**Background**

A supplier of tool-room equipment sells and services welders for shops that repair injection moulds and press tools. Many moulds are too heavy to lift onto a bench machine, so the welder must come to the mould. The supplier needs a mobile Nd:YAG laser welder: a cart with an articulated, hand-guided arm.

**Goals**

- 250 W average power and pulses of 80 J. The weld spot is 0.3 mm for fine work up to 30 W, and can be widened to 1.8 mm.
- Reach 1,000 mm ahead of the cabinet's front, at work heights from 600 to 1,400 mm.
- One hand moves the arm. It stays where it is left, also in a power cut.
- When locked, the arm resists 80 N at the middle of the head in any direction, and the cart doesn't tip. The head may also carry a 0.5 kg camera.
- Powered seam travel of 100 mm across, 100 mm along and 150 mm vertically, at 25 mm/s.
- The beam can be aimed up to 35° aslant to any side, while the operator keeps a magnified stereo view and an unchanged posture.
- The supplier's technicians replace the laser's wearing parts on site without realigning it.

**Constraints**

- 100 machines a year, at a works cost of 45,000 euros or less.
- Mass up to 380 kg; doorways 1,100 mm wide and 2,000 mm high; parked length up to 1,600 mm.
- Supply 3 x 400 V, 16 A, through an IEC 60309 plug, with up to 9 kW drawn. Argon comes by 4 mm tube.
- 100 W average in a 25 °C shop without outside cooling. Continuous 250 W may use the shop's chilled water, 15 l/min at 20 °C.
- Grinding dust. Remote interlock to IEC 60825-1. Powered movements leave the 25 mm finger gaps of ISO 13854.
- The maker is a machining and sheet-metal shop. Its tumbler doesn't take large panels, and tooling must pay for itself within a year.

# The design

**What the brief turns into**

The lens focuses 270 mm below the head's centre. Work at 600 mm height with 1,000 mm of reach therefore needs a long boom on a high pivot. Stretched out, the arm puts the head 1,552 mm from its first axis, so 80 N there makes 124 N m. At 4 % efficiency, 250 W of light needs 6.25 kW in the lamps, and 6 kW of that must leave as heat.

**Getting light and motion to the mould**

1. **The laser lies in the boom.**
   - A laser in the cart would need a fibre, or mirrors through three more joints.
   - With a 0.4 mm fibre and a 150 mm lens, a 0.3 mm spot needs a 200 mm collimator. At an aperture of 0.1 that makes a 40 mm beam, wider than the 35 mm focusing lens.
   - From the boom, the beam crosses only the joints of wrist and head.

2. **Flashlamps pump it.** 80 J in 20 ms is 4 kW. Pump diodes would have to be bought for that peak; lamps draw it from capacitors, which suits the cost aim. Ten cans give 11.75 mF. Between 900 and 636 V they release 2,380 J, or 95 J of light.

3. **The hand positions coarsely, and a stage under the arm runs the seam.**
   - Motorised joints would have to resolve 0.1 mm at 1,552 mm, or 0.004°, and need reducers and encoders.
   - A stage at the head would need 3.5 kg of counterweight per kilogram (1,120/320).
   - In the cart, the stage's weight costs the arm nothing.

4. **Height comes from a lift.** Driving the boom's tilt through 150 mm would swing the head 2.8 mm fore and aft even near level. The lift moves 250 mm straight.

**An arm that floats, then locks**

5. **Swivel and elbow are vertical axes, so only the boom needs balancing.** The lower arm runs 370 mm out and 233 mm up, and the boom is 1,010 mm long. It folds back over the cart; stretched forward, the machine would be over 2,100 mm long.

6. **A steel-cored drum balances the boom.** A plain spring is lighter, but its moment doesn't follow the boom's from 22° up to 40° down. The drum sits 320 mm behind the pivot; at 200 mm it would need 1.6 times the mass.

7. **One type of disc caliper locks all three joints.** Springs close it and 160 bar opens it. Hand clamps would have to be set one by one, and wouldn't close in a power cut.

8. **A levelling rod holds the head's attitude as the boom tilts.** Its friction clamp slips at 260 N, which protects the slender rod.

| Axis | Needed | Available |
|---|---|---|
| X, Y | 139 kg (estimate) at 1 m/s²: 139 N | 0.6 N m x 2π x 0.9 / 5 mm: 679 N, rated at 670 N |
| Z | 103 kg (estimate): 1,010 N | 1.6 N m on the same screw: 1,800 N |
| Swivel | 80 N x 1,552 mm: 124 N m | 3.5 kN x 88.5 mm: 310 N m |
| Elbow | 80 N x 1,182 mm: 95 N m | 3.5 kN x 55.5 mm: 194 N m |
| Tilt | 80 N x 1,120 mm, plus camera: 95 N m | 3.5 kN x 63.5 mm: 222 N m |
| Pitch | push 8.8, head 5.6, camera 0.5: 14.9 N m | 260 N x 63 mm at full pitch: 16.4 N m |
| Roll | head: 2.3 N m | 12 N m clamped, 2.7 N m of drag |

At 25 mm/s the 5 mm screws turn at 300 rpm. The lift can run back, so its motor has a 2 N m brake against about 0.7 N m from the weight.

With the arm stretched to the right and pushed down, its load and the offset lift screw put a couple of about 600 N m on the lift's rails. Carriages 100 mm apart on two rails take 3 kN each, and are rated at 17.8 kN. The swivel bearing sees 470 N m, or about 8 kN over its 124 mm roller circle, against 50.9 kN static.

The column is a 110 x 80 mm aluminium tube, which also passes the cables. Stiffness matters here: 80 N bends the column alone enough to move the head 0.26 mm. Hands therefore stay off during a seam.

**Keeping the laser aligned in a moving boom**

9. **The boom is a closed aluminium extrusion with thick screw lands.** Plain round tube has no lands. The yearly 85 m of section justifies a simple die, while casting patterns would serve only 100 pieces.

10. **The mirrors stand on their own rail.** It rests on three pads within 160 mm of length, so it bears none of the boom's bending.

11. **The lamp chamber lifts off two dowels and leaves through a side window.** It is 350 mm long over its connectors; the window is 542 mm. The mirrors stay untouched.

**Aiming the beam without tilting the eyepieces**

12. **The optics tilt below a fixed splitter.** Tilting the whole head would tilt the eyepieces too. Two mirrors fold beam and view together. The second must turn by half the tilt, so its pivot and its driving pin lie on one circle about the tilt axis. The drum clicks every 5° up to 40°, and the optics swivel all round.

13. **The view darkens for each pulse.** Only the viewing shutter's dark sensor feeds the firing circuit.

**Heat, hoses and dust**

14. **The air cooler is sized for hand welding.** One 300 x 300 mm unit takes an estimated 3.2 kW, enough for 130 W of light. Two stacked would fill 600 of the rear panel's 613 mm and leave no service hatch. A plate exchanger on chilled water takes the full 6 kW.

15. **Water, lamp leads, gas and signals share one 26 mm sleeve.** It runs through column, beam and a 38 mm elbow liner, and twists over about 1.2 m. Both joints have stops 300° apart.

16. **A fabric gaiter closes the deck around the column** and keeps falling grit off the rails.

**How it is made**

- Frame: S235 tube 40 x 40 x 5, sawn, drilled and welded. Peeled shims keep its twist out of the stage's base plate, whose seats are milled in one set-up.
- Panels, deck and hood: 1.5 mm DC01, laser-cut, bent and powder-coated. They don't fit the tumbler, so their edges are brushed.
- Stage plates: milled 6061-T6 on a steel base.
- Lower arm: foot, beam and barrel in 6061-T6, TIG-welded; the elbow bearing's seat is finished afterwards.
- Brake discs: C45 for swivel and elbow, stainless 304 for tilt.
- Pump chamber: milled 304, with acetal seal plates that insulate the lamp ends.
- Wrist and head: mostly turned and milled 6061-T6.
- Chin, cable cover and display bracket: printed PA12, as 100 a year don't repay moulds.
- Bought: rails, screws, motors, bearings, calipers, castors, microscope, optics, power and cooling units.

**Order of assembly and service**

1. Weld the frame; fit floor tray and bulkhead with their units.
2. Build the stage upward from the shimmed base plate.
3. Fit capacitors and guard, then deck, hood, gaiter, panels and castors.
4. Bolt on the lower arm with elbow and neck, then hubs and tilt brake.
5. Fit the boom root, then the tube with its laser.
6. Add levelling rod, counterweight, wrist, covers and head.
7. With panels and boom covers off again, pull the bundle, bleed the brakes, fill the water, trim the balance and align the beam.

For service, the right boom cover opens to the lamps and the rear hatch to filter, filler and drain. The spatter window unscrews by hand and leaves the lens in place.

**Check against the brief**

- 250 W, and the spot range of 0.2 to 2.1 mm: calculated, to be tested. At 250 W the smallest spot is 1.3 mm.
- 80 J: met by the bank at 4 % efficiency; to be tested.
- Reach: met, about 1,140 mm ahead of the bowed front at 600 mm height with the stage drawn fully back, and more at 1,400.
- One-hand movement: to be tested. The trim weight corrects only about 0.2 N m, so a camera's 5.5 N m is felt as about 5 N at the head. Pitching the head up against the tighter bush will take 18 N m (150 N x 80 mm, plus 6.1), or about 72 N at a hand 250 mm from the wrist.
- Staying put, also without power: met for the braked joints. With the rod's lever open at full pitch, head and camera take about 97 N (6.1 N m / 63 mm) of the 100 N of drag, so that is to be tested. With the roll lever open, a camera over 80 mm above the roll axis uses up the drag. The bush must drag with 150 N and the roll ring with 4 N m (head 2.3, camera 200 mm up 1.0), and the rod be recalculated for the 310 N at which it then slips.
- 80 N at the head: met on paper for swivel, elbow and tilt. Pitch, at 16.4 against 14.9 N m, has a thin margin for a friction clamp and is to be tested. The tighter bush makes it 19.5 N m (310 N x 63 mm).
- Tipping: to be tested. Sideways, I estimate 370 N m against the cart's 490. That is too little reserve, so all castors must stand 50 mm further out: the cart's 238 kg (341 less the 103 on the lift) add 117 N m, which makes 607.
- Seam travel: met, 120 x 110 mm, and 190 mm vertically at the worst place. Speed: met, 25 mm/s.
- Aiming: the angle is met, 40° all round, and the eyepieces don't tilt. To keep the same spot at 40°, the head must shift about 120 mm sideways (185 mm x sin 40°), and at 35° by 106 mm. From a 35° slant on one side to the same on the other it is 272 mm (2 x (106 + 30)), as the lens hangs 30 mm off the head's axis. The eyepieces go with it, so the unchanged posture is missed. Question to the buyer: may the operator move along?
- Lamp change without realigning: to be tested.
- Works cost: not costed. Shared calipers and drive parts, lamps, plate and bar stock, and printed covers serve it.
- Mass: met by estimate, 341 kg with console and foot switch, against a nominal 320 kg.
- Doorways: met, 947 mm wide with castors turned out, 1,047 once they stand further out, and 1,585 mm high, or 1,635 with the lift's stop moved up. Parked length: met, about 1,410 mm.
- Supply: met by estimate. Lamps, pump, fan and controls take 6.9 kW before charger losses. Plug and argon tube fit.
- Cooling: 130 W alone, 250 W with chilled water; both to be tested.
- Dust: missed at the cabinet's vents, which have no filters; gaiter life to be tested. The vents need filter mats, and the cooling must be tested with them.
- Interlock: provided in both safety channels; conformity to be tested.
- Finger gaps: missed as a guard. Between the arm's foot and the open well, 28 mm remains only while the controller keeps the lift raised; otherwise the gap closes to 11 mm. The lift's lower stop must move up by 60 mm. That keeps the 28 mm without the controller, leaves more than that between lower arm and hood, and still gives 190 mm of lift.
- Further weak spot: the sleeve bends at a nominal 42 mm radius while it twists. Its life must be tested.

**What could still tip or pinch**

The model that follows has none of these changes yet. The castors, the lift's stop, both drags and the filter mats hold up its release, and so does the buyer's answer on posture.

design.py (build123d, millimetres) builds the pieces and their assembly, and ends with product, the parts list, where each made piece names the folder of its shop programs. Its other words: bodies: what moves as one, the first standing still; joins: how the copies of a body hold; joints: a tree, each at 0 in the pose drawn; stops: copies that meet at the end of a range; loops: pins that close a linkage; couples: gears, screws, belts and cables; cables: drawn only; order: each copy with the way it comes from, and how far; show: about six seconds of the product at work; along: threaded on before the wire is fixed; slings: cloth or cord fast to two bodies; yearly: how many are made in a year; spec: the ratings, loads, sizes and flows of such a product; drives: what moves each axis; tools: tool points with their payload; unit: two parts of one bought reducer or screw. Part 1 of 6:

FILE: design.py
"""Mobile Nd:YAG laser welder, 250 W: a cart with an XYZ stage, a balanced folding arm, the laser in its boom, and a microscope head."""

import functools
import math
from contextlib import contextmanager

from build123d import *


X_AT, Y_AT, Z_AT, SPOT_AT = 20, -35, 10, 10
SWIVEL, ELBOW, TILT, PITCH, ROLL, VIEW, SPIN = 186, 176, 34, -31, 20, 80, 175
X_TRAVEL, Y_TRAVEL = 120, 110
Z_TRAVEL, SPOT_TRAVEL = 250, 12
SWIVEL_ENDS, ELBOW_ENDS, TILT_ENDS = (166, 466), (-104, 196), (-22, 40)
PITCH_ENDS, ROLL_ENDS, VIEW_ENDS = (-38, 36), (-90, 90), (-100, 100)
LENS_ENDS, LENS_STEP = (0, 40), 5
CASTOR_TURNS = (-120, -143, 70, 30)

# ---- Cart: the frame's front face is y = 0
HALF, DEPTH, SILL, TOP = 270, 610, 190, 853
TUBE, TUBE_WALL, TUBE_R = 40, 5, 8
SHEET, TRAY, CORNER_RELIEF = 1.5, 3, 4
PANEL_LOW, SEAM = 191, 810
SIDE_BULGE, SIDE_KINK = 55.5, 190
REAR_BULGE, REAR_KINK, REAR_ANGLE = 140, 226, 70
BOW_HALF, BOW_ANGLE = 114, 26
HOOD_TOP, HOOD_KNEE, HOOD_SLOPE, HOOD_FRONT = 1000, 421, 48, 283
COLUMN_Y, DECK_HOLE_R, RING_R, WELL_R = 200, 168, 188, 192.5
LEG_LOW, LEG_KNEE, LEG_TOP, LEG_PLATE = 179.5, 221, 398, 12
WHEEL_D, TRAIL, PEDAL_ENDS = 150, 52, (-20, 0)
STEM_THREAD, STEM_D, CAM_UP, CAM_HEX = 30, 28, 68, 11
HANDLE_X, HANDLE_Z, HANDLE_SPAN, BAR_X, BAR_OUT = 164, 557, 120, 230, 34
RAIL_MID, BED, BAR_Z = HALF - TUBE / 2, SILL + TUBE, TOP - TUBE / 2
POST_HOLES, RAIL_HOLES, CHIN_X = (250, 790), (90, 270, 450, 500, 555), 80
WALL_Y, WALL_HALF = 487, 225  # bulkhead
BRACE_W, BRACE_T = 25, 12  # behind the handles
BUNDLE_X, BUNDLE_Y, BUNDLE_D, BUNDLE_BEND = -170, 380, 26, 42  # the hoses and leads of the arm

# ---- Stage
PLATE, GUIDE_H, CARRIAGE_L, CARRIAGE_STEEL, BUFFER_D = 20, 30, 77.5, 50.5, 15
BUFFER_THREAD, BUFFER_STUD, SENSOR_UP = 6, 12, 0.6
RAIL_L, LIFT_RAIL_L, RAIL_PITCH = 370, 440, 60
X_RAILS, X_CARS, Y_RAILS, Y_CARS, Z_RAILS, Z_CARS = (-100, 170), (-83, 83), (-90, 90), (-45, 115), (-70, 70), (40, 140)
LEAD, SCREW_L, LIFT_SCREW_L, SCREW_H, BRACKET_L, NUT_AT, TONGUE = 5, 180, 320, 32, 74, 105, (72, 112)
TOWER_HALF, TOWER_Y, TOWER_H, WALL_T, BRIDGE_T = 118, 150, 485, 15, 10
SHELF_UP, BACK_HALF, BACK_H = 35, 97, 178
BACK_Y = TOWER_Y - GUIDE_H - PLATE
COLUMN_D, COLUMN_BORE, SWIVEL_B, SWIVEL_HUB, SWIVEL_DISC_R, SWIVEL_PIN_R = 110, 80, 22, 12, 95, 62
COLUMN_PLAY, WIPER_D, WIPER_T, BASE_T, SHIM = 2, 120, 4, 19, 2
PARK_R, PARK_END = 64.5, 250  # up to this swivel angle the lower arm stands over the hood
DISC_T, CALIPER_W, CALIPER_UP = 5, 36, 10

# ---- Lower arm: its origin is the top of the foot
FOOT_Z, FOOT_R, FOOT_T = 933, 100, 25
ARM_L, ARM_RISE, ARM_SLOPE, BEAM_W, BEAM_H, BEAM_WALL = 370, 233, 32, 130, 80, 8
BARREL_R, BARREL_H, RING_T, TABLE_H = 82, 55, 12, 34
ELBOW_B, ELBOW_DISC_R, ELBOW_DISC_Z, ELBOW_PIN_R = 15, 62, -50.5, 60
ARM_PIN_D, HEAD_PIN_D, TIGHT, SLIP = 12, 6, 0.03, 0.02  # the stop pins bear 200 N at the head; their holes are reamed tight
SLOT_PLAY, SLOT_RUN = 0.04, 2  # the second dowel of a pair stands in a slot, so much wider and longer than it
STAY_AT, STAY_DROP, STAY_D, STAY_OUT = (145, 345), 10, 16, 11.5

# ---- Boom: its origin is the pivot, and it points to -y
PIVOT_AHEAD, PIVOT_UP, BOOM_L = 62, 134, 1010
NECK_HALF, NECK_R, HUB_R, HUB_HALF, HUB_FLAT, CAP_T, CAP_EDGE = 25, 81, 82.5, 88, 56, 3, 0.8
TILT_DISC_R, TILT_PIN_R, TILT_PIN_AT, SHAFT_D, SHAFT_GRIP = 70, 62, 60, 40, 72
DRUM_Y, DRUM_Z, CORE_HALF, DRUM_HALF, WINDOW_AT = 320, 16, 95, 180, 140
DRUM_POCKET_R, DRUM_POCKET = 55, 30  # trims the balance
STRUT_X, STRUT_D, STRUT_FROM, STRUT_TO = 48, 40, 70, 250
BOOM_R, FLANGE_R, BOOM_FLAT, TUBE_FROM, TUBE_TO = 58, 60, 53, -110, -956
BOOM_WALL, BOOM_LAND, BOOM_FLOOR, BENCH_T, BENCH_HALF = 4.5, 41, 45, 12, 30
BEAM_UP = BOOM_LAND - BENCH_T
COVER_ANGLE, COVER_HOLE_ANGLE, COVER_HOLES = 55, 49, (-230, -525, -820)
LAMP_Y, BUTTON_Y, STOP_Y, STOP_ANGLE, LUG_Y = -355, -730, -860, 15, -505
MIRRORS_Y, SHUTTER_Y, SPOT_Y, EXPANDER_Y, MONITOR_Y, RHOMB_Y = (-180, -618), -675, -756, -816, -880, -930
CHAMBER_Y, CHAMBER_W, CHAMBER_L, CHAMBER_TOP, LAMP_X, POST_T = -392, 64, 250, 15, 13, 14
LAMP_HALF, LAMP_END, LAMP_BOOT, SEAL_T, CRYSTAL_HALF, SPRING_GAP = 165, 10, 20, 5, 85, 0.7
LINK, LINK_X, ROD_TUBE_L = 80, -14, 800
LINK_SKEW = TILT + PITCH

# ---- Wrist and head
WRIST_R, WRIST_HALF, WRIST_FLAT, KNUCKLE_HALF, KNUCKLE_FACE = 37.5, 53, 32, 20, 39
PRISM, BEAM_X, BEAM_HOLE, VIEW_HOLE = 15, 38, 15, 30
HEAD_AHEAD, HEAD_R, HEAD_LOW, HEAD_TOP, COLLAR_R, COLLAR_SEAT = 110, 42, -39, 38, 34, 24
BRACKET_T, BRACKET_HALF, BRACKET_DROP, FILTER_TOP = 10, 48, 28, 90
OPTICS_Y, OPTICS_Z, OPTICS_R, OPTICS_HALF, CHEEK_T = 30, -85, 40, 28, 11
NOSE_R, NOSE_SEAT, NOSE_END, LIGHT_T = 26, 29, 56, 5

X, Y, Z = Vector(1, 0, 0), Vector(0, 1, 0), Vector(0, 0, 1)
CUT, KEEP = Mode.SUBTRACT, Mode.INTERSECT
LOW = (Align.CENTER, Align.CENTER, Align.MIN)
THREAD = {3: 0.5, 4: 0.7, 5: 0.8, 6: 1, 8: 1.25, 10: 1.5, 12: 1.75, 16: 2}
CORE = {3: 2.5, 4: 3.3, 5: 4.2, 6: 5, 8: 6.8, 10: 8.5, 12: 10.2, 16: 14}
FINE = {3: 0.25, 8: 1, 12: 1.5, 16: 1, 32: 1}
CLEAR = {3: 3.4, 4: 4.5, 5: 5.5, 6: 6.6, 8: 9, 10: 11, 12: 13.5, 16: 17.5}
SINK = {3: 6.5, 4: 8.2, 5: 9.5, 6: 11, 8: 14.5, 12: 20, 16: 26}

ALU, ALU_SHEET, STEEL, PANEL, C45, STAINLESS, NYLON = "aluminium 6061-T6", "aluminium 5052-H32", "mild steel S235", "steel DC01", "steel C45", "stainless steel 304", "PA12"
WHITE, BLUE, BLACK, GREY = "#ecebe3 paint", "#1d4f9c paint", "black paint", "#9b9d9c paint"
SILVER, ZINC, NICKEL = "#d9d9d6 anodised aluminium", "zinc steel", "nickel"
PIECES = {}


def made(name, material, finish, **more):
    """Lists the piece that the function below it builds."""
    PIECES[name] = {"folder": name.lower().replace(" ", "_"), "material": material, "finish": finish, **more}
    return functools.cache


def bought(name, what, material, finish, grams, threads=None, **more):
    PIECES[name] = {"bought": what, "material": material, "finish": finish, "grams": grams, **({"threads": threads} if threads else {}), **more}
    return functools.cache


# ---- Sketch and feature tools
def sin(a):
    return math.sin(math.radians(a))


def cos(a):
    return math.cos(math.radians(a))


def polar(r, a):
    return r * cos(a), r * sin(a)


def both(v):
    return -v, v


def grid(xs, ys, zs):
    xs, ys, zs = (v if isinstance(v, (tuple, list)) else (v,) for v in (xs, ys, zs))
    return [(x, y, z) for x in xs for y in ys for z in zs]


def around(r, angles, z=0):
    return [(*polar(r, a), z) for a in angles]


def around_x(r, angles, x):
    return [(x, *polar(r, a)) for a in angles]


def spots(points, out=Z):
    """Places of holes or screws; out points from the work toward the screw's head."""
    return [Plane(origin=p, z_dir=out).location for p in points]


def radial(r, angles, z):
    return [spots([(*polar(r, a), z)], Vector(*polar(1, a)))[0] for a in angles]


def below(places, depth):
    return [p * Pos(0, 0, -depth) for p in places]


def flipped(places):
    return [p * Rot(180, 0, 0) for p in places]


def within(frames, places):
    return [f * p for f in (frames if isinstance(frames, list) else [frames]) for p in places]


def threads(places, d, length, male=False, pitch=None):
    ends = lambda p: [round(v, 3) for v in p.position]
    return [{"male": male, "d": d, "pitch": pitch or THREAD[d], "from": ends(a), "to": ends(b)} for a, b in zip(places, below(places, length))]


HERE = [Location()]


def outline(points, cut=False):
    """A face through corners (u, v) or (u, v, size); size rounds the corner, or chamfers it if cut."""
    runs = []
    for k, corner in enumerate(points):
        p, size = Vector(*corner[:2]), corner[2] if len(corner) > 2 else 0
        a, b = ((Vector(*points[j % len(points)][:2]) - p).normalized() for j in (k - 1, k + 1))
        half = a.get_angle(b) / 2
        back = size if cut or not size else size * cos(half) / sin(half)
        runs.append([p] if not size else [p + a * back, p + b * back] if cut else [p + a * back, p + (a + b).normalized() * (size / sin(half) - size), p + b * back])
    edges = []
    for run, following in zip(runs, runs[1:] + runs[:1]):
        if len(run) > 1:
            edges.append(Edge.make_line(*run) if cut else Edge.make_three_point_arc(*run))
        if (run[-1] - following[0]).length > 1e-6:
            edges.append(Edge.make_line(run[-1], following[0]))
    return Face(Wire(edges))


def rect(u0, u1, v0, v1, r=0):
    return [(u0, v0, r), (u1, v0, r), (u1, v1, r), (u0, v1, r)]


def pad(plane, points, start, end, mode=Mode.ADD):
    """Extrudes an outline along the plane's normal."""
    extrude(plane.offset(start).location * outline(points), amount=end - start, dir=plane.z_dir, mode=mode)


def block(xs, ys, zs, r=0, mode=Mode.ADD):
    pad(Plane.XY, rect(*xs, *ys, r), *zs, mode=mode)


def spin(profile, plane=Plane.XY, mode=Mode.ADD):
    """Revolves corners (radius, height, chamfer) about the plane's normal."""
    revolve(plane.location * Plane.XZ.location * outline(profile, cut=True), Axis(plane.origin, plane.z_dir), mode=mode)


def sleeve(bore, d, start, end, edge=0, plane=Plane.XY):
    spin([(bore / 2, start, edge * bool(bore)), (d / 2, start, edge), (d / 2, end, edge), (bore / 2, end, edge * bool(bore))], plane)


def pegs(places, d, start, end, mode=Mode.ADD):
    with Locations(*below(places, -start)):
        Cylinder(d / 2, end - start, align=LOW, mode=mode)


def drilled(places, d, depth, above=0):
    pegs(places, d, -depth, above, CUT)


def tapped(places, d, depth):
    """Blind threads, drilled three pitches deeper."""
    drilled(places, CORE[d], depth + 3 * THREAD[d])
    drilled(places, d, depth)


def bolted(places, d, grip, sink=0):
    """Clearance holes below the heads' seats, and counterbores above them."""
    drilled(places, CLEAR[d], grip)
    if sink:
        drilled(places, SINK[d], 0, sink)


def countersunk(places, d, grip):
    drilled(places, CLEAR[d], grip)
    with Locations(*below(places, 1.12 * d)):
        Cone(0, 1.12 * d, 1.12 * d, align=LOW, mode=CUT)


def dowel_seats(first, second, d, depth):
    """A reamed hole for the first dowel of a pair, and for the second a slot that points at it."""
    drilled([first], d + SLIP, depth)
    with BuildSketch(Plane(second.position, x_dir=first.position - second.position, z_dir=Plane(second).z_dir)) as slot:
        SlotCenterToCenter(SLOT_RUN, d + SLOT_PLAY)
    extrude(slot.sketch, amount=depth, dir=-Plane(second).z_dir, mode=CUT)


def arc_groove(plane, r, start, end, width, depth):
    """A round-ended groove below the plane."""
    with BuildSketch(plane) as groove:
        SlotArc(Edge.make_three_point_arc(*(polar(r, a) for a in (start, (start + end) / 2, end))), width)
    extrude(groove.sketch, amount=depth, dir=-plane.z_dir, mode=CUT)


def stop_groove(plane, r, start, end, pin, depth):
    """A groove 1 mm wider than its pin, which meets its ends at the two angles."""
    spare = math.degrees(0.5 / r)
    arc_groove(plane, r, start + spare, end - spare, pin + 1, depth)


def fold(plane, a, b, angle, t=SHEET, r=None):
    """Adds a bend to the left of the sheet's edge a to b, upward if positive, and gives the plane of the next flange."""
    start, end = (plane.from_local_coords(p) for p in (a, b))
    edge = Plane(origin=start, x_dir=end - start, z_dir=plane.z_dir)
    rise = t + (r or t) if angle > 0 else -(r or t)
    section = edge.location * Plane.XZ.location * outline(rect(0, (end - start).length, 0, t))
    revolve(section, Axis(edge.from_local_coords((0, 0, rise)), edge.x_dir * math.copysign(1, angle)), abs(angle))
    return Plane(edge.location * Pos(0, 0, rise) * Rot(angle, 0, 0) * Pos(0, 0, -rise))


def flange(plane, a, b, angle, length, t=SHEET, r=None):
    """A bend with a rectangular flange."""
    face = fold(plane, a, b, angle, t, r)
    pad(face, rect(0, math.dist(a, b), 0, length), 0, t)
    return face


def folded(facets, creases):
    """A sheet whose outside has the facets, corners counter-clockwise; creases are the pairs that a bend joins, and other neighbours leave a seam."""
    faces = {name: Face(Wire.make_polygon(corners)) for name, corners in facets.items()}
    for name, corners in facets.items():
        normal = faces[name].normal_at()
        flat = Solid.extrude(faces[name], normal * -SHEET)
        for a, b in zip(corners, corners[1:] + corners[:1]):
            for other in (n for n in facets if n != name and a in facets[n] and b in facets[n]):
                edge, angle = Plane(origin=Vector(a) - normal * SHEET, x_dir=Vector(a) - Vector(b), z_dir=normal), normal.get_angle(faces[other].normal_at())
                back = 2 * SHEET * sin(angle / 2) / cos(angle / 2)
                back = back if (name, other) in creases or (other, name) in creases else back / 2 + 0.2
                flat = flat.split(Plane(origin=edge.from_local_coords((0, -back)), z_dir=-edge.y_dir))
                if (name, other) in creases:
                    fold(edge, (CORNER_RELIEF - math.dist(a, b), -back), (-CORNER_RELIEF, -back), -angle)
        add(flat)


def joggle(depth, angle):
    """Length of the slanted flat between two opposite bends that step a panel out by depth, and the run of the whole step."""
    flat = (depth - 3 * SHEET * (1 - cos(angle))) / sin(angle)
    return flat, flat * cos(angle) + 3 * SHEET * sin(angle)


def slots(plane, corners, t=SHEET):
    """Round-ended vents (u0, u1, v0, v1)."""
    faces = [plane.location * outline(rect(*c, min(abs(c[1] - c[0]), abs(c[3] - c[2])) / 2)) for c in corners]
    extrude(faces, amount=t, dir=plane.z_dir, mode=CUT)


ALONG_Y = Plane(origin=(0, 0, 0), x_dir=Z, z_dir=Y)


# ==== Cart ====
FRONT_SCREWS = spots(grid(both(RAIL_MID), -SHEET, POST_HOLES), -Y)
SIDE_SCREWS = spots(grid(HALF + SHEET, TUBE / 2, POST_HOLES), X) + spots(grid(-HALF - SHEET, TUBE / 2, POST_HOLES), -X)
REAR_SCREWS = spots(grid(both(RAIL_MID), DEPTH + 2 * SHEET, POST_HOLES), Y)
HOOD_SCREWS = spots(grid(both(BAR_X), DEPTH + SHEET, BAR_Z), Y)
BAR_FEET = spots(grid(both(BAR_X), -SHEET, BAR_Z), -Y)
HANDLES = [Pos(x, -SHEET, HANDLE_Z) for x in both(HANDLE_X)]
HANDLE_FEET = spots(grid(0, 0, both(HANDLE_SPAN / 2)), -Y)
START_SWITCH, GAS_KNOB = spots([(-181, -SHEET, 680)], -Y), spots([(-181, -SHEET, 745)], -Y)
PANEL_LEAD = spots([(-135, -SHEET, 780)], -Y)
SIDE_PORT = spots([(HALF + SHEET + SIDE_BULGE, 562, 538)], X)
SIDE_PLUGS = spots([(HALF + SHEET + SIDE_BULGE, y, z) for y, z in ((570, 465), (536, 428))], X)
REAR_FACE = DEPTH + 2 * SHEET + REAR_BULGE
COOLER_Z = 645
COOLER_SCREWS = spots(grid(both(140), REAR_FACE, (COOLER_Z - 135, COOLER_Z + 135)), Y)
GLANDS = spots(grid((60, 100, 140), REAR_FACE, 440), Y)
MAIN_SWITCH, INTERLOCK = spots([(125, REAR_FACE, 350)], Y), spots([(75, REAR_FACE, 400)], Y)
HATCH_X, HATCH_Z, HATCH_LAP = (-140, 20), (250, 472), 16  # before filler, drain and filter
HATCH_SCREWS = spots(grid((HATCH_X[0] - 9, HATCH_X[1] + 9), REAR_FACE + SHEET, (HATCH_Z[0] + 30, HATCH_Z[1] - 30)), Y)
STUD_HOLE, CLINCH_HOLE = 4.98, 6.4  # for clinch studs and nuts M5
EARTH_STUDS = {name: Plane(origin=at, x_dir=lug, z_dir=out).location for name, at, lug, out in (
    ("Bulkhead", (200, WALL_Y + TRAY, 465), Z, Y), ("Rear panel", (120, REAR_FACE - SHEET, 480), -Z, -Y), ("Front panel", (-219, 0, 365), Z, Y),
    ("Right panel", (HALF, 60, 365), Z, -X), ("Left panel", (-HALF, 60, 365), Z, X), ("Hood", (-240, DEPTH, 900), Z, -Y))}
DECK_Z = TOP + SHEET
WELL = Pos(0, COLUMN_Y, DECK_Z)
RING_SCREWS = spots(around(RING_R - 8, range(45, 360, 90), 4))
SLOPE = Pos(0, HOOD_KNEE, HOOD_TOP - 2 * SHEET) * Rot(HOOD_SLOPE, 0, 0) * Pos(0, 0, 2 * SHEET)
KEY_SWITCH, CONSOLE_PLUG = [SLOPE * Pos(215, -106, 0)], [SLOPE * Pos(-215, -106, 0)]
HOOD_STOP_AT = (40, 500)
HOOD_STOP, HOOD_LAMP = spots([(*HOOD_STOP_AT, HOOD_TOP)]), spots([(246, 586, HOOD_TOP)])
INLAY_HOLES = ((400, 872), (474, 922), (594, 922), (594, 872))
INLAY_SCREWS = [s for side in (1, -1) for s in spots([(side * (HALF + 3 * SHEET), y, z) for y, z in INLAY_HOLES], X * side)]
CHIN_SCREWS = spots(grid(both(CHIN_X), TUBE / 2, SILL - 5), -Z)
CONSOLE_FOOT, DECK_SCREW = (Pos(x, RAIL_HOLES[0], DECK_Z + SHEET) for x in both(RAIL_MID))
SADDLE = Pos(BUNDLE_X, BUNDLE_Y, SILL)
SADDLE_HOLES = spots(grid(both(24), 0, SHEET))
# A leg's origin is the cabinet's corner; each entry has its place and its hand
LEGS = [(Pos(HALF + 2, -2, 0), 1), (Pos(-HALF - 2, -2, 0), -1)]
LEGS += [(Pos(side * (HALF + 2 + SIDE_BULGE), DEPTH + 3.5, 0) * Rot(0, 0, 90 * side), side) for side in (1, -1)]
CASTOR_AT, LEG_TABS = (28, -12), ((-20, -32), (52, 48))


def leg_screws(hand):
    return spots([(hand * u, v, SILL - LEG_PLATE - SHEET) for u, v in LEG_TABS], -Z)


def frame_tube(plane, length):
    pad(plane, rect(*both(TUBE / 2), *both(TUBE / 2), TUBE_R), *both(length / 2))
    pad(plane, rect(*both(TUBE / 2 - TUBE_WALL), *both(TUBE / 2 - TUBE_WALL), TUBE_R - TUBE_WALL), *both(length / 2), CUT)


@made("Cross rail", STEEL, WHITE)
def make_cross_rail():
    with BuildPart() as rail:
        frame_tube(Plane.YZ, 2 * HALF)
        drilled(spots(grid(both(BAR_X), -TUBE / 2, 0), -Y) + spots(grid(both(CHIN_X), 0, -TUBE / 2), -Z), 5, TUBE_WALL)
    return rail.part


@made("Side rail", STEEL, WHITE)
def make_side_rail():
    with BuildPart() as rail:
        frame_tube(Plane.XZ, DEPTH - 2 * TUBE)
        drilled(spots(grid(0, [y - DEPTH / 2 for y in RAIL_HOLES], TUBE / 2)), 5, TUBE_WALL)
    return rail.part


@made("Post", STEEL, WHITE)
def make_post():
    heights = [z - (SILL + TOP) / 2 for z in POST_HOLES]
    with BuildPart() as post:
        frame_tube(Plane.XY, TOP - SILL - 2 * TUBE)
        drilled(spots(grid(TUBE / 2, 0, heights), X) + spots(grid(0, -TUBE / 2, heights), -Y), 5, TUBE_WALL)
    return post.part


@made("Handle brace", STEEL, WHITE)
def make_handle_brace():  # takes the handles' pull to the posts: 24 MPa at 860 N
    with BuildPart() as brace:
        block(both(HALF - TUBE), (0, BRACE_T), both(BRACE_W / 2))
        drilled(spots(grid(both(HANDLE_X), 0, 0), -Y), 6, BRACE_T)
    return brace.part


@made("Castor plate", "structural steel S355", WHITE)
def make_castor_plate():
    with BuildPart() as plate:
        pad(Plane.XY, [(-55, -15, 6), (-29, -41, 6), (61, -41, 6), (61, 87, 6), (-4, 87, 6), (-4, 135, 6), (-55, 135, 6)], *both(LEG_PLATE / 2))
        drilled(spots([(*CASTOR_AT, LEG_PLATE / 2)]), STEM_THREAD + 0.5, LEG_PLATE)
        drilled(spots([(*p, LEG_PLATE / 2) for p in LEG_TABS]), 5, LEG_PLATE)
    return plate.part


@made("Belly pan", PANEL, WHITE)
def make_belly_pan():  # smooth where the cable loop slides
    with BuildPart() as pan:
        edge = [(120, 36), (120, 12), (210, 12), (210, 140, 4), (258, 140), (258, 552), (186, 552, 4), (186, DEPTH - 12)]
        pad(Plane.XY, edge + [(-p[0], *p[1:]) for p in edge[::-1]], -SHEET, 0)
        rows = ((range(-180, 181, 18), 44, 94), (range(-126, 217, 18), 392, 472), (range(-126, 163, 18), 484, 564))
        slots(Plane.XY.offset(-SHEET), [(x - 5.5, x + 5.5, *ys) for xs, *ys in rows for x in xs])
        drilled(below(within(SADDLE, SADDLE_HOLES), SILL), STUD_HOLE, 2 * SHEET)
    return pan.part


PLINTH_Y, PLINTH_H = 37, 40


@made("Plinth", STEEL, WHITE)
def make_plinth():
    with BuildPart() as plinth:
        block(both(210), (PLINTH_Y, PLINTH_Y + TRAY), (SILL - SHEET - PLINTH_H, SILL - SHEET))
    return plinth.part


BOW_LAND = 3
BOW_R = (BOW_HALF - 1.5 * SHEET * sin(BOW_ANGLE) - BOW_LAND * cos(BOW_ANGLE)) / sin(BOW_ANGLE) - SHEET / 2
BOW_OUT = (BOW_R + 2 * SHEET) * (1 - cos(BOW_ANGLE)) + BOW_LAND * sin(BOW_ANGLE) + SHEET


@made("Front panel", PANEL, WHITE)
def make_front_panel():
    high = SEAM - PANEL_LOW
    with BuildPart() as panel:
        pad(Plane.XZ, rect(-HALF + 0.5, -BOW_HALF, PANEL_LOW, SEAM), 0, SHEET)
        face = flange(Plane.XZ, (-BOW_HALF, SEAM), (-BOW_HALF, PANEL_LOW), BOW_ANGLE, BOW_LAND)
        face = flange(face, (0, BOW_LAND), (high, BOW_LAND), -2 * BOW_ANGLE, BOW_LAND, r=BOW_R)
        flange(face, (0, BOW_LAND), (high, BOW_LAND), BOW_ANGLE, HALF - 0.5 - BOW_HALF)
        slots(Plane.XZ, [(x - 27, x + 27, z, z + 4.5) for x in both(163) for z in range(198, 361, 9)])
        bolted(FRONT_SCREWS, 5, SHEET)
        drilled(within(HANDLES, HANDLE_FEET), 8.7, SHEET)
        drilled(START_SWITCH, 22.3, SHEET)  # IEC 60947-5-1 panel hole
        drilled(GAS_KNOB, 16.2, SHEET)
        drilled(PANEL_LEAD, 12.2, SHEET)
        drilled([EARTH_STUDS["Front panel"]], STUD_HOLE, SHEET)
    return panel.part


def bow(start, end, inset=0, mode=Mode.ADD):
    """The front panel's bow, seen from above."""
    half = BOW_HALF - inset
    corners = [(half, inset - SHEET), (half, inset), (-half, inset), (-half, inset - SHEET)]
    edges = [Edge.make_three_point_arc(corners[-1], (0, inset - BOW_OUT), corners[0]), *(Edge.make_line(a, b) for a, b in zip(corners, corners[1:]))]
    extrude(Pos(0, 0, start) * Face(Wire(edges)), amount=end - start, dir=Z, mode=mode)


@made("Bow cap", PANEL, WHITE)
def make_bow_cap():
    with BuildPart() as cap:
        bow(0, SHEET)
    return cap.part


@made("Chin", NYLON, WHITE)
def make_chin():
    low, knee = 113, 165
    with BuildPart() as chin:
        bow(low, SILL)
        pad(Plane.YZ, [(-1, low), (-BOW_OUT - 1, knee), (-BOW_OUT - 1, low)], *both(BOW_HALF + 1), CUT)
        block(both(BOW_HALF), (0, 34), (low, SILL))
        block(both(BOW_HALF - 3), (3, 34), (low, SILL - 5), mode=CUT)
        pad(Plane.YZ, [(4, low + 12), (-12, knee - 10), (-12, SILL - 5), (4, SILL - 5)], *both(70), CUT)
        bolted(CHIN_SCREWS, 5, 5)
    return chin.part


def duct_ends(face, high, wide, depth, before, after):
    """Folds a lid in at the top and at the bottom of a panel's bulge; before and after are the runs of the slants that it covers."""
    span, reach = wide - 6, depth - 2
    for a, b, first, last in (((0, 3), (0, wide - 3), before, after), ((high, wide - 3), (high, 3), after, before)):
        pad(fold(face, a, b, -90), [(0, 0), (span, 0), (span + last, reach), (-first, reach)], 0, SHEET)


def side_panel():
    low, top = PANEL_LOW + 2 * SHEET, SEAM - 2 * SHEET
    high, (slant, run), wall = top - low, joggle(SIDE_BULGE, 45), Plane.YZ.offset(HALF)
    wide = DEPTH - SHEET - SIDE_KINK - run
    pad(wall, [(-SHEET, PANEL_LOW), (SIDE_KINK - 8, PANEL_LOW), (SIDE_KINK, low), (SIDE_KINK, top), (SIDE_KINK - 8, SEAM), (-SHEET, SEAM)], 0, SHEET)
    face = flange(wall, (SIDE_KINK, top), (SIDE_KINK, low), 45, slant)
    face = flange(face, (0, slant), (high, slant), -45, wide)
    flange(face, (0, wide), (high, wide), -90, SIDE_BULGE + 34)
    duct_ends(face, high, wide, SIDE_BULGE, SIDE_BULGE, 0)
    bolted(SIDE_SCREWS + below(REAR_SCREWS, SHEET), 5, SHEET)
    drilled([EARTH_STUDS["Right panel"]], STUD_HOLE, SHEET)


@made("Right panel", PANEL, WHITE)
def make_right_panel():
    with BuildPart() as panel:
        side_panel()
        drilled(SIDE_PORT, 50.3, SHEET)
        drilled(SIDE_PLUGS, 12, SHEET)
    return panel.part


@made("Left panel", PANEL, WHITE)
def make_left_panel():
    with BuildPart() as panel:
        side_panel()
        mirror(about=Plane.YZ, mode=Mode.REPLACE)
    return panel.part


@made("Rear panel", PANEL, WHITE)
def make_rear_panel():
    low, top = PANEL_LOW + 2 * SHEET, SEAM - 2 * SHEET
    high, (slant, run) = top - low, joggle(REAR_BULGE, REAR_ANGLE)
    wall, wide = Plane(origin=(0, DEPTH + SHEET, 0), x_dir=-X, z_dir=Y), 2 * (REAR_KINK - run)
    with BuildPart() as panel:
        pad(wall, rect(-HALF, -REAR_KINK, low, top), 0, SHEET)
        face = flange(wall, (-REAR_KINK, top), (-REAR_KINK, low), REAR_ANGLE, slant)
        face = flange(face, (0, slant), (high, slant), -REAR_ANGLE, wide)
        duct_ends(face, high, wide, REAR_BULGE, run - 4, run - 4)
        face = flange(face, (0, wide), (high, wide), -REAR_ANGLE, slant)
        flange(face, (0, slant), (high, slant), REAR_ANGLE, HALF - REAR_KINK)
        slots(wall.offset(REAR_BULGE), [(x - 63, x + 63, z - 5.5, z + 5.5) for x in both(67) for z in range(COOLER_Z - 120, COOLER_Z + 121, 15)])
        bolted(REAR_SCREWS + COOLER_SCREWS, 5, SHEET)
        drilled(GLANDS[:2], 12.2, SHEET)  # EN 62444 gland holes
        drilled(GLANDS[2:], 20.2, SHEET)
        drilled(MAIN_SWITCH, 22.3, SHEET)  # IEC 60947-5-1 panel holes
        drilled(INTERLOCK, 16.2, SHEET)
        pad(Plane.XZ, rect(*HATCH_X, *HATCH_Z, 10), -REAR_FACE, SHEET - REAR_FACE, CUT)
        drilled(HATCH_SCREWS, 5.4, 2 * SHEET)
        drilled([EARTH_STUDS["Rear panel"]], STUD_HOLE, SHEET)
    return panel.part


@made("Service hatch", PANEL, WHITE)
def make_service_hatch():
    edges = [v + lap for ends in (HATCH_X, HATCH_Z) for v, lap in zip(ends, both(HATCH_LAP))]
    with BuildPart() as hatch:
        pad(Plane.XZ, rect(*edges, 8), -REAR_FACE - SHEET, -REAR_FACE)
        bolted(HATCH_SCREWS, 4, SHEET)
    return hatch.part


def leg_cover():
    inner, front, side, top_front, top_side = -60, -46, 66, -9, 10
    rear = lambda x, z: (x, 76 + (LEG_TOP - z) / 11, z)
    knee, peak = (side, front, LEG_KNEE), (top_side, top_front, LEG_TOP)
    folded({"front": [(inner, front, LEG_KNEE), knee, peak, (inner, top_front, LEG_TOP)],
            "side": [knee, rear(side, LEG_KNEE), rear(top_side, LEG_TOP), peak],
            "front skirt": [(inner, front, LEG_LOW), (side, front, LEG_LOW), knee, (inner, front, LEG_KNEE)],
            "side skirt": [(side, front, LEG_LOW), rear(side, LEG_LOW), rear(side, LEG_KNEE), knee],
            "inner cheek": [(inner, 0, LEG_LOW), (inner, front, LEG_LOW), (inner, front, LEG_KNEE), (inner, top_front, LEG_TOP), (inner, 0, LEG_TOP)],
            "rear cheek": [rear(side, LEG_LOW), rear(0, LEG_LOW), rear(0, LEG_TOP), rear(top_side, LEG_TOP), rear(side, LEG_KNEE)],
            "top": [(inner, top_front, LEG_TOP), peak, rear(top_side, LEG_TOP), rear(0, LEG_TOP), (0, 0, LEG_TOP), (inner, 0, LEG_TOP)]},
           [("front", "side"), ("front", "front skirt"), ("front", "inner cheek"), ("front", "top"), ("side", "side skirt"), ("side", "rear cheek")])
    block((-1, side - SHEET - 0.1), (80, 100), (0, PANEL_LOW), mode=CUT)  # slides off over the castor plate
    (u, _), (_, v) = LEG_TABS
    flange(Plane.XZ.offset(-front - SHEET), (u + 10, LEG_LOW), (u - 10, LEG_LOW), -90, 18)
    flange(Plane.YZ.offset(side - SHEET), (v + 10, LEG_LOW), (v - 10, LEG_LOW), -90, 18)
    bolted(leg_screws(1), 5, SHEET)
    pad(Plane.XZ, rect(-37, 9, 208, 286, 3), 26, 50, CUT)  # window of the lock pedal


@made("Right leg cover", PANEL, BLUE)
def make_right_leg_cover():
    with BuildPart() as cover:
        leg_cover()
    return cover.part


@made("Left leg cover", PANEL, BLUE)
def make_left_leg_cover():
    with BuildPart() as cover:
        leg_cover()
        mirror(about=Plane.YZ, mode=Mode.REPLACE)
    return cover.part


@made("Deck", PANEL, WHITE)
def make_deck():
    top, skirt = Plane.XY.offset(TOP), TOP - SHEET - SEAM - 2
    with BuildPart() as deck:
        pad(top, rect(-HALF, HALF, SHEET, HOOD_KNEE), 0, SHEET)
        flange(top, (HALF - 2, SHEET), (2 - HALF, SHEET), -90, skirt)
        for a, b, ends in (((HALF, HOOD_FRONT - 1), (HALF, 4), (0, HOOD_FRONT)), ((-HALF, 4), (-HALF, HOOD_FRONT - 1), (-5, HOOD_FRONT - 5))):
            pad(fold(top, a, b, -90), rect(*ends, 0, skirt), 0, SHEET)
        drilled([WELL], 2 * DECK_HOLE_R, SHEET)
        drilled(within(WELL, RING_SCREWS), 5.4, 6)
        bolted(BAR_FEET + below([CONSOLE_FOOT, DECK_SCREW], SHEET), 5, SHEET)
    return deck.part


@made("Deck cover", ALU_SHEET, SILVER)
def make_deck_cover():  # takes the tools that are laid down beside the gaiter
    with BuildPart() as cover:
        block((165, HALF - 6), (45, HOOD_FRONT), both(SHEET / 2), 4)
        pegs([Pos(0, COLUMN_Y, 0)], 2 * RING_R + 2, *both(SHEET), CUT)
        bolted([Pos(RAIL_MID, RAIL_HOLES[0], SHEET / 2)], 5, SHEET)
    return cover.part


@made("Hood", PANEL, WHITE)
def make_hood():
    top, rear = Plane.XY.offset(HOOD_TOP - SHEET), DEPTH - SHEET
    drop, long = HOOD_TOP - 2 * SHEET - SEAM - 2, rear - HOOD_KNEE - 4
    slope = (HOOD_TOP - 2 * SHEET + SHEET * cos(HOOD_SLOPE) - DECK_Z) / sin(HOOD_SLOPE)
    nose = HOOD_KNEE + 2 - HOOD_FRONT
    cheek = [(-6, 0), (long + 5, 0), (long + 5, drop), (-nose, drop), (-nose, (nose - 6) * sin(HOOD_SLOPE) / cos(HOOD_SLOPE))]
    face = Plane(SLOPE).offset(-SHEET)
    with BuildPart() as hood:
        pad(top, rect(-HALF, HALF, HOOD_KNEE, rear), 0, SHEET)
        pad(fold(top, (HALF - 2, HOOD_KNEE), (2 - HALF, HOOD_KNEE), -HOOD_SLOPE), rect(-2, 2 * HALF - 2, 0, slope), 0, SHEET)
        flange(top, (2 - HALF, rear), (HALF - 2, rear), -90, drop)
        pad(fold(top, (-HALF, HOOD_KNEE + 2), (-HALF, rear - 2), -90), cheek, 0, SHEET)
        pad(fold(top, (HALF, rear - 2), (HALF, HOOD_KNEE + 2), -90), [(long - u, v) for u, v in cheek], 0, SHEET)
        with BuildSketch(face):  # the gaiter's well
            with Locations((0, (COLUMN_Y - SLOPE.position.Y) / cos(HOOD_SLOPE))):
                Ellipse(WELL_R + SHEET + 0.1, (WELL_R + SHEET + 0.1) / cos(HOOD_SLOPE))
        extrude(amount=SHEET, mode=CUT)
        slots(face, [(side * inner, side * 225, -21 - 21 * row, -12 - 21 * row) for side in (1, -1) for row, inner in enumerate((15, 60, 95, 125))])
        drilled(KEY_SWITCH + HOOD_LAMP, 22.3, SHEET)  # IEC 60947-5-1 panel holes
        drilled(CONSOLE_PLUG + HOOD_STOP, 16.2, SHEET)
        drilled(INLAY_SCREWS, 5.4, 2 * SHEET)
        pad(Plane.YZ, rect(440, 578, 862, 910, 8), *both(HALF + 5), CUT)  # service openings
        bolted(HOOD_SCREWS, 5, SHEET)
        drilled([EARTH_STUDS["Hood"]], STUD_HOLE, SHEET)
    return hood.part


@made("Hood plate", PANEL, BLUE)
def make_hood_plate():
    with BuildPart() as plate:
        pad(Plane.YZ, [(HOOD_FRONT - 6, SEAM + 3, 2), (DEPTH, SEAM + 3, 2), (DEPTH, 937, 2), (466, 937, 8)], 0, SHEET)
        bolted(spots([(SHEET, *p) for p in INLAY_HOLES], X), 4, SHEET)
    return plate.part


WELL_ANGLE = 60


@made("Well liner", PANEL, WHITE)
def make_well_liner():
    with BuildPart() as well:
        sleeve(0, 2 * WELL_R, 0, 140)
        pad(Plane(WELL.inverse() * SLOPE), rect(-300, 300, -700, 200), 0, 500, CUT)
        block(both(300), (-300, WELL_R * cos(WELL_ANGLE)), (0, 140), mode=CUT)
    with BuildPart() as liner:
        thicken(well.faces().filter_by(GeomType.CYLINDER), SHEET)
    return liner.part


@made("Gaiter ring", ALU_SHEET, BLACK)
def make_gaiter_ring():
    with BuildPart() as ring:
        sleeve(2 * RING_R - 34, 2 * RING_R, 1, 4)
        bolted(RING_SCREWS, 4, 3)
    return ring.part


# Trays and bulkhead, with the places of the units on them
FLOOR_SCREWS = spots(grid(both(RAIL_MID), RAIL_HOLES[3:], BED + TRAY))
SHELF_SCREWS = spots(grid(both(RAIL_MID), RAIL_HOLES[2::2], TOP + TRAY))
WALL_FEET, WALL_HEADS = spots(grid(both(195), WALL_Y + 22, BED + 2 * TRAY)), spots(grid(both(214), WALL_Y + 22, TOP + TRAY))
BANK_X, BANK_ROWS = range(-160, 161, 80), (476, 558)
CAN_SEATS, INSULATOR_T, INSULATOR_HOLE = [Pos(x, y, TOP + TRAY) for x in BANK_X for y in BANK_ROWS], 1.5, 20
CAPACITORS = below(CAN_SEATS, -INSULATOR_T)
CAPACITOR_H, POLE, BUS_T = 110, 15.9, 2
BANK, BUS_UP = Pos(0, sum(BANK_ROWS) / 2, TOP + TRAY), INSULATOR_T + CAPACITOR_H
ROW_HALF = (BANK_ROWS[1] - BANK_ROWS[0]) / 2
BUS_HALF, GUARD_X, GUARD_Y, GUARD_H, GUARD_FEET = 182, 201, 82, 121.5, (-23, 70)
GUARD_SCREWS = spots(grid(both(GUARD_X + 11), GUARD_FEET, SHEET))
CUP_D, CUP_DEPTH = 50, 14  # leaves 15 behind the stop button for its terminals and lead
CUP = Pos(HOOD_STOP_AT[0], HOOD_STOP_AT[1] - BANK.position.Y, GUARD_H + SHEET)
GUARD_PORTS = [s for side in (-1, 1) for s in spots(grid(side * (GUARD_X + SHEET), both(ROW_HALF + POLE), BUS_UP - 1), X * side)]


def on_wall(x, z, rear=False):
    return Plane(origin=(x, WALL_Y + TRAY * rear, z), x_dir=-X if rear else X, z_dir=Y if rear else -Y).location


BOARD = on_wall(-100, 740)
BOARD_W, BOARD_H, BOARD_T, BOARD_UP = 160, 100, 1.6, 8
BOARD_HOLES = spots(grid(both(BOARD_W / 2 - 5), both(BOARD_H / 2 - 5), 0))
BOARD_PLUGS = {"supply": (-70, -25), "safety": (-70, -5), "brake pump": (-70, 15), "lift brake": (-70, 30), "arm": (-45, 40), "console": (-15, 40), "touch panel": (5, 40), "laser": (30, 40),
               "foot switch": (55, 40), "gas valve": (70, 25), "water": (70, 10), "start": (70, 0), "park": (70, -15),
               "x limits": (-60, -40), "y limits": (-40, -40), "z drive": (-10, -40), "y drive": (10, -40), "x drive": (30, -40), "z limits": (55, -40)}
# Width, length and height of each unit's case, and its places; it has a screw lug beyond each end
WALL_UNITS = {
    "Stepper driver": ((75, 100, 34), [on_wall(x, 450) for x in (-150, -50, 50)]),
    "Control supply": ((215, 115, 30), [on_wall(-100, 600)]),
    "Simmer unit": ((150, 110, 45), [on_wall(120, 745)]),
    "Safety relay": ((115, 99, 48), [on_wall(120, 552)]),  # on its side, 14 clear of the tower
    "Earth bar": ((20, 110, 30), [on_wall(190, 600)]),
    "Gas valve": ((30, 50, 45), [on_wall(160, 450)]),
    "Charger": ((250, 270, 115), [on_wall(-85, 660, True)]),
    "Pulse switch": ((150, 150, 110), [on_wall(135, 720, True)]),
    "Contactor": ((45, 75, 85), [on_wall(90, 555, True)]),
    "Mains filter": ((60, 90, 70), [on_wall(175, 555, True)]),
}
FLOOR_UNITS = {
    "Water tank": ((160, 190, 240), [Pos(-70, 608, BED + TRAY) * Rot(0, 0, 90)]),
    "Water pump": ((76, 84, 170), [Pos(108, 648, BED + TRAY) * Rot(0, 0, 90)]),
    "Water filter": ((56, 46, 220), [Pos(-100, 719, BED + TRAY) * Rot(0, 0, 90)]),
    "Plate exchanger": ((73, 40, 190), [Pos(76, 562, BED + TRAY) * Rot(0, 0, 90)]),
    "Brake pump": ((64, 76, 200), [Pos(166, 566, BED + TRAY) * Rot(0, 0, 90)]),
}
UNITS = WALL_UNITS | FLOOR_UNITS
LUG_T = 3
# Cable ways through trays and bulkhead, by the strip that lines them: length, width and places
CABLE_WAYS = {
    "Long edge strip": (360, 37, [on_wall(0, 347.5)]),
    "Wide edge strip": (54, 44, [Pos(-196, 547, BED + TRAY)]),
    "Edge strip": (46, 28, [on_wall(70, 620)] + [Pos(x, y, TOP + TRAY) * Rot(0, 0, 90) for x in both(226) for y in (460, 545)]),
}


def cable_way(strip, inset=0):
    length, width, _ = CABLE_WAYS[strip]
    return rect(*both(length / 2 - inset), *both(width / 2 - inset), 12 - inset)


def cable_ways():
    for strip, (*_, places) in CABLE_WAYS.items():
        for place in places:
            pad(Plane(place), cable_way(strip), -TRAY, 0, CUT)


def lugs(name):
    return spots(grid(0, both(UNITS[name][0][1] / 2 + 8), LUG_T))


def unit_studs(units):
    return [s for name, (_, places) in units.items() for s in below(within(places, lugs(name)), LUG_T)]


@made("Floor tray", STEEL, ZINC)
def make_floor_tray():
    edge = [(HALF - 4, WALL_Y, 3), (HALF - 4, DEPTH - 46, 3), (222, DEPTH - 46, 3), (222, DEPTH - 4, 3), (160, DEPTH + 137, 3)]
    with BuildPart() as tray:
        pad(Plane.XY, edge + [(-x, y, r) for x, y, r in edge[::-1]], BED, BED + TRAY)
        cable_ways()
        bolted(FLOOR_SCREWS, 5, TRAY)
        drilled(WALL_FEET, CLINCH_HOLE, 2 * TRAY)
        drilled(unit_studs(FLOOR_UNITS), STUD_HOLE, TRAY)
    return tray.part


@made("Bulkhead", STEEL, ZINC)
def make_bulkhead():
    wall, low, top = Plane.XZ.offset(-WALL_Y - TRAY), BED + 2 * TRAY + 4, TOP - TRAY - 4
    with BuildPart() as bulkhead:
        pad(wall, rect(*both(WALL_HALF), low, top), 0, TRAY)
        flange(wall, (-WALL_HALF, top), (WALL_HALF, top), -90, 26, TRAY, 4)
        flange(wall, (WALL_HALF, low), (-WALL_HALF, low), -90, 26, TRAY, 4)
        cable_ways()
        drilled(unit_studs(WALL_UNITS) + [EARTH_STUDS["Bulkhead"]], STUD_HOLE, TRAY)
        drilled(within(BOARD, BOARD_HOLES), 3, TRAY)
        bolted(WALL_FEET, 5, TRAY)
        drilled(WALL_HEADS, CLINCH_HOLE, 2 * TRAY)
    return bulkhead.part


@made("Capacitor tray", STEEL, ZINC)
def make_capacitor_tray():
    with BuildPart() as tray:
        block(both(HALF - 6), (HOOD_KNEE + 5, DEPTH - 4), (TOP, TOP + TRAY), 5)
        cable_ways()
        bolted(SHELF_SCREWS + WALL_HEADS, 5, TRAY)
        drilled(CAN_SEATS, INSULATOR_HOLE, TRAY)
        drilled(below(within(BANK, GUARD_SCREWS), SHEET), 4, TRAY)
    return tray.part


@made("Bus bar", "copper", "copper")
def make_bus_bar():
    with BuildPart() as bar:
        block(both(BUS_HALF), both(9), (0, BUS_T), 3)
        bolted([Pos(x, 0, BUS_T) for x in BANK_X], 5, BUS_T)
    return bar.part


@made("Series link", "copper", "copper")
def make_series_link():  # one midpoint for all ten cans, so that their tolerances even out
    with BuildPart() as link:
        block(both(BANK_X[-1] + 9), both(ROW_HALF - POLE + 9), (0, BUS_T), 3)
        drilled([CUP], CUP_D + 10, GUARD_H + SHEET)
        bolted(spots(grid(list(BANK_X), both(ROW_HALF - POLE), BUS_T)), 5, BUS_T)
    return link.part


@made("Bank guard", PANEL, ZINC)
def make_bank_guard():  # an earthed box, 5 clear of all that is live, shuts the bank off from the hood's vents and service openings
    top, u, v, drop = Plane.XY.offset(GUARD_H), GUARD_X - SHEET, GUARD_Y - SHEET, GUARD_H - SHEET
    with BuildPart() as guard:
        pad(top, rect(-u, u, -v, v), 0, SHEET)
        for side in (1, -1):
            pad(fold(top, (side * (2 - u), side * v), (side * (u - 2), side * v), -90), rect(-3, 2 * u - 1, 0, drop), 0, SHEET)
            end = fold(top, (side * u, side * (v - 2)), (side * u, side * (2 - v)), -90)
            pad(end, rect(-3, 2 * v - 1, 0, drop - 2 * SHEET), 0, SHEET)
            for at in (v - 2 - side * y for y in GUARD_FEET):
                flange(end, (at - 8, drop - 2 * SHEET), (at + 8, drop - 2 * SHEET), 90, 14)
        bolted(GUARD_SCREWS, 4, SHEET)
        drilled(GUARD_PORTS, 9, SHEET)
        drilled([CUP], CUP_D, SHEET)
    return guard.part


@made("Control board", "FR4", "green")
def make_control_board():
    with BuildPart() as board:
        block(both(BOARD_W / 2), both(BOARD_H / 2), (0, BOARD_T))
        drilled(BOARD_HOLES, 3.2, 0, BOARD_T)
    return board.part


# ==== Stage: each plate's top is z = 0, and the column's axis at mid-travel is x = y = 0 ====
X_DRIVE = Plane(origin=(90, 255, SCREW_H), x_dir=-Y, z_dir=-X).location
Y_DRIVE = Plane(origin=(-176, 110, SCREW_H), x_dir=X, z_dir=-Y).location
Z_DRIVE = Plane(origin=(SCREW_H - TOWER_HALF, -72, LIFT_SCREW_L + 2), x_dir=Y, z_dir=-Z).location
Z_NUT = Plane(origin=(*tuple(Z_DRIVE.position)[:2], -PLATE), x_dir=Y, z_dir=-Z).location
BRACKET_SCREWS = spots(grid(both(21), 10 - SCREW_H, (-32, -54)), Y)
MOTOR_SCREWS = spots(grid(both(47.14 / 2), both(47.14 / 2), -BRACKET_L - 5), -Z)  # NEMA 23 hole square
NUT_SCREWS = spots(around(19, range(45, 360, 90), 10))  # DIN 69051 flange
TONGUE_SCREWS = spots(grid(TONGUE, 23, (-10, -30)), Y)
CARRIAGE_HOLES = spots(grid(both(18), both(16), GUIDE_H))
X_GUIDES, Y_GUIDES = [Pos(0, y, 0) for y in X_RAILS], [Pos(x, sum(Y_CARS) / 2, 0) * Rot(0, 0, 90) for x in Y_RAILS]
Z_MID = SHELF_UP + sum(Z_CARS) / 2 + Z_TRAVEL / 2
Z_GUIDES = [Plane(origin=(x, TOWER_Y, Z_MID), x_dir=Z, z_dir=-Y).location for x in Z_RAILS]
ON_X = [Pos(x, y, -PLATE - GUIDE_H) for y in X_RAILS for x in X_CARS]
ON_Y = [Pos(x, y, -PLATE - GUIDE_H) * Rot(0, 0, 90) for x in Y_RAILS for y in Y_CARS]
ON_Z = [Plane(origin=(x, TOWER_Y, z), x_dir=Z, z_dir=-Y).location for x in Z_RAILS for z in Z_CARS]
STEP_DOWN = Pos(0, 0, -PLATE - GUIDE_H)
WALL_HOLES = [(y, -PLATE / 2) for y in (-90, -45, 72, 158)] + [(TOWER_Y + PLATE / 2, z) for z in (60, 190, 320, 450)]

WALL_SCREWS = [s for side in (1, -1) for s in spots([(side * (TOWER_HALF + WALL_T), *p) for p in WALL_HOLES], X * side)]
WALL_PIN_HOLES = [(y, -PLATE / 2) for y in (115, -76)] + [(TOWER_Y + PLATE / 2, z) for z in (125, 385)]
WALL_PINS = [s for side in (1, -1) for s in spots([(side * TOWER_HALF, *p) for p in WALL_PIN_HOLES], X * side)]
BRIDGE_SCREWS = spots(grid(both(TOWER_HALF + WALL_T / 2), (-20, 130), TOWER_H + 4))
GUIDE_SCREWS = spots(around(64, (90, 210, 330), 20))
GUSSET_HOLES = [(BACK_Y + PLATE / 2, z) for z in (40, 90, 140)]
GUSSET_SCREWS = [s for side in (1, -1) for s in spots([(side * (BACK_HALF + 6), *p) for p in GUSSET_HOLES], X * side)]
GUSSET_FEET = (-20, 50)
LIFT_SCREWS = spots(grid(both(BACK_HALF + WALL_T / 2), GUSSET_FEET, -11) + grid(both(30), BACK_Y + PLATE / 2, -11), -Z)
SWIVEL_INNER, SWIVEL_OUTER = spots(around(48.5, range(0, 360, 36), -14), -Z), spots(around(74, range(0, 360, 36), 5.4), -Z)
COLUMN_CIRCLE = (COLUMN_D + COLUMN_BORE) / 4
COLUMN_FEET = spots(around(COLUMN_CIRCLE, range(0, 360, 90), SWIVEL_B + 1), -Z)
FOOT_SCREWS = spots(around(COLUMN_CIRCLE, range(45, 360, 90), -9))
SHELF_Z = BED + SHIM + BASE_T + 2 * PLATE + 2 * GUIDE_H + SHELF_UP
COLUMN_L = FOOT_Z - FOOT_T - SHELF_Z - SWIVEL_B - SWIVEL_HUB
SWIVEL_CALIPER = Pos(0, -SWIVEL_DISC_R, CALIPER_UP + CALIPER_W / 2) * Rot(0, 0, -90)
CALIPER_SCREWS, CALIPER_TOP_SCREWS = spots(grid(10, both(12.5), CALIPER_W / 2)), spots(grid(8, both(22), 11), X)
DEAD_HALF = (360 - SWIVEL_ENDS[1] + SWIVEL_ENDS[0]) / 2
SWIVEL_PIN = spots(around(SWIVEL_PIN_R, [90 + DEAD_HALF - SWIVEL_ENDS[0]], SWIVEL_B + SWIVEL_HUB))
STOP_SCREWS = spots(grid(both(20), BACK_Y - 20, 43), -Y)
CROSS_EARTH, LIFT_EARTH = Pos(-130, 195, 0) * Rot(0, 0, 90), Pos(95, -112, 0)
TOWER_EARTH = Plane(origin=(15, TOWER_Y + PLATE, 30), x_dir=X, z_dir=Y).location
PARK_SENSOR = spots([(0, PARK_R, SWIVEL_B + SWIVEL_HUB + 17)])


def rail_screws(length):
    count = int((length - 14) // RAIL_PITCH) + 1
    return spots([(RAIL_PITCH * (k - (count - 1) / 2), 0, 9) for k in range(count)])


def rail_pins(length):
    """A rail is pushed against two dowels before it is screwed down."""
    return spots(grid(both(length / 2 - 80), -12.5, 0))


def carriage_screws(carriages):
    return below(within(carriages, CARRIAGE_HOLES), -11)


def buffers(guide, cars, travel):
    """End stops beside a rail."""
    return within(guide, spots(grid(both((cars[1] - cars[0] + CARRIAGE_L + travel + BUFFER_D) / 2), 19, 0)))


def sensors(guide, cars, travel):
    """Seats of the limit sensors; a carriage's steel body covers half of one as it touches the buffer."""
    return within(guide, spots(grid(both((cars[1] - cars[0] + CARRIAGE_STEEL + travel) / 2), -17, 0)))


AXES = {"x": (X_GUIDES[1], X_CARS, X_TRAVEL), "y": (Y_GUIDES[1], Y_CARS, Y_TRAVEL), "z": (Z_GUIDES[1], Z_CARS, Z_TRAVEL)}
LIMITS = {axis: below(sensors(*AXES[axis]), -SENSOR_UP) for axis in AXES}  # set 1 from the carriage, half their range, so they switch before the buffer is met


def guide_holes(axis, guides, length):
    drilled(below(within(guides, rail_screws(length)), 9), 5, PLATE)
    drilled(buffers(*AXES[axis]), BUFFER_THREAD, PLATE)
    drilled(within(guides, rail_pins(length)), 5 - TIGHT, 10)
    drilled(sensors(*AXES[axis]), 8, PLATE)  # M8 x 1, IEC 60947-5-2


def sensor_threads(axis, length=PLATE):
    return threads(sensors(*AXES[axis]), 8, length, pitch=FINE[8])


def tongue_holes(drive):
    drilled(below(within(STEP_DOWN * drive * Pos(0, 0, NUT_AT), TONGUE_SCREWS), 5), 6, PLATE)


BASE_Y, BASE_SKIN = (-135, 285), PLATE - BASE_T
BASE_SEATS = ((BASE_Y[0], X_RAILS[0] + 20), (X_RAILS[1] - 30, BASE_Y[1]))
BASE_FEET = grid(both(RAIL_MID), [y - COLUMN_Y for y in RAIL_HOLES[:3]], -BASE_T)
BASE_SCREWS = spots([(x, y, 0 if any(a < y < b for a, b in BASE_SEATS) else BASE_SKIN) for x, y, _ in BASE_FEET])
TOOLING_HOLES = grid(both(170), (-30, 90), BASE_SKIN)
BASE_WINDOW = (-110, 110, -72, 110, 30)
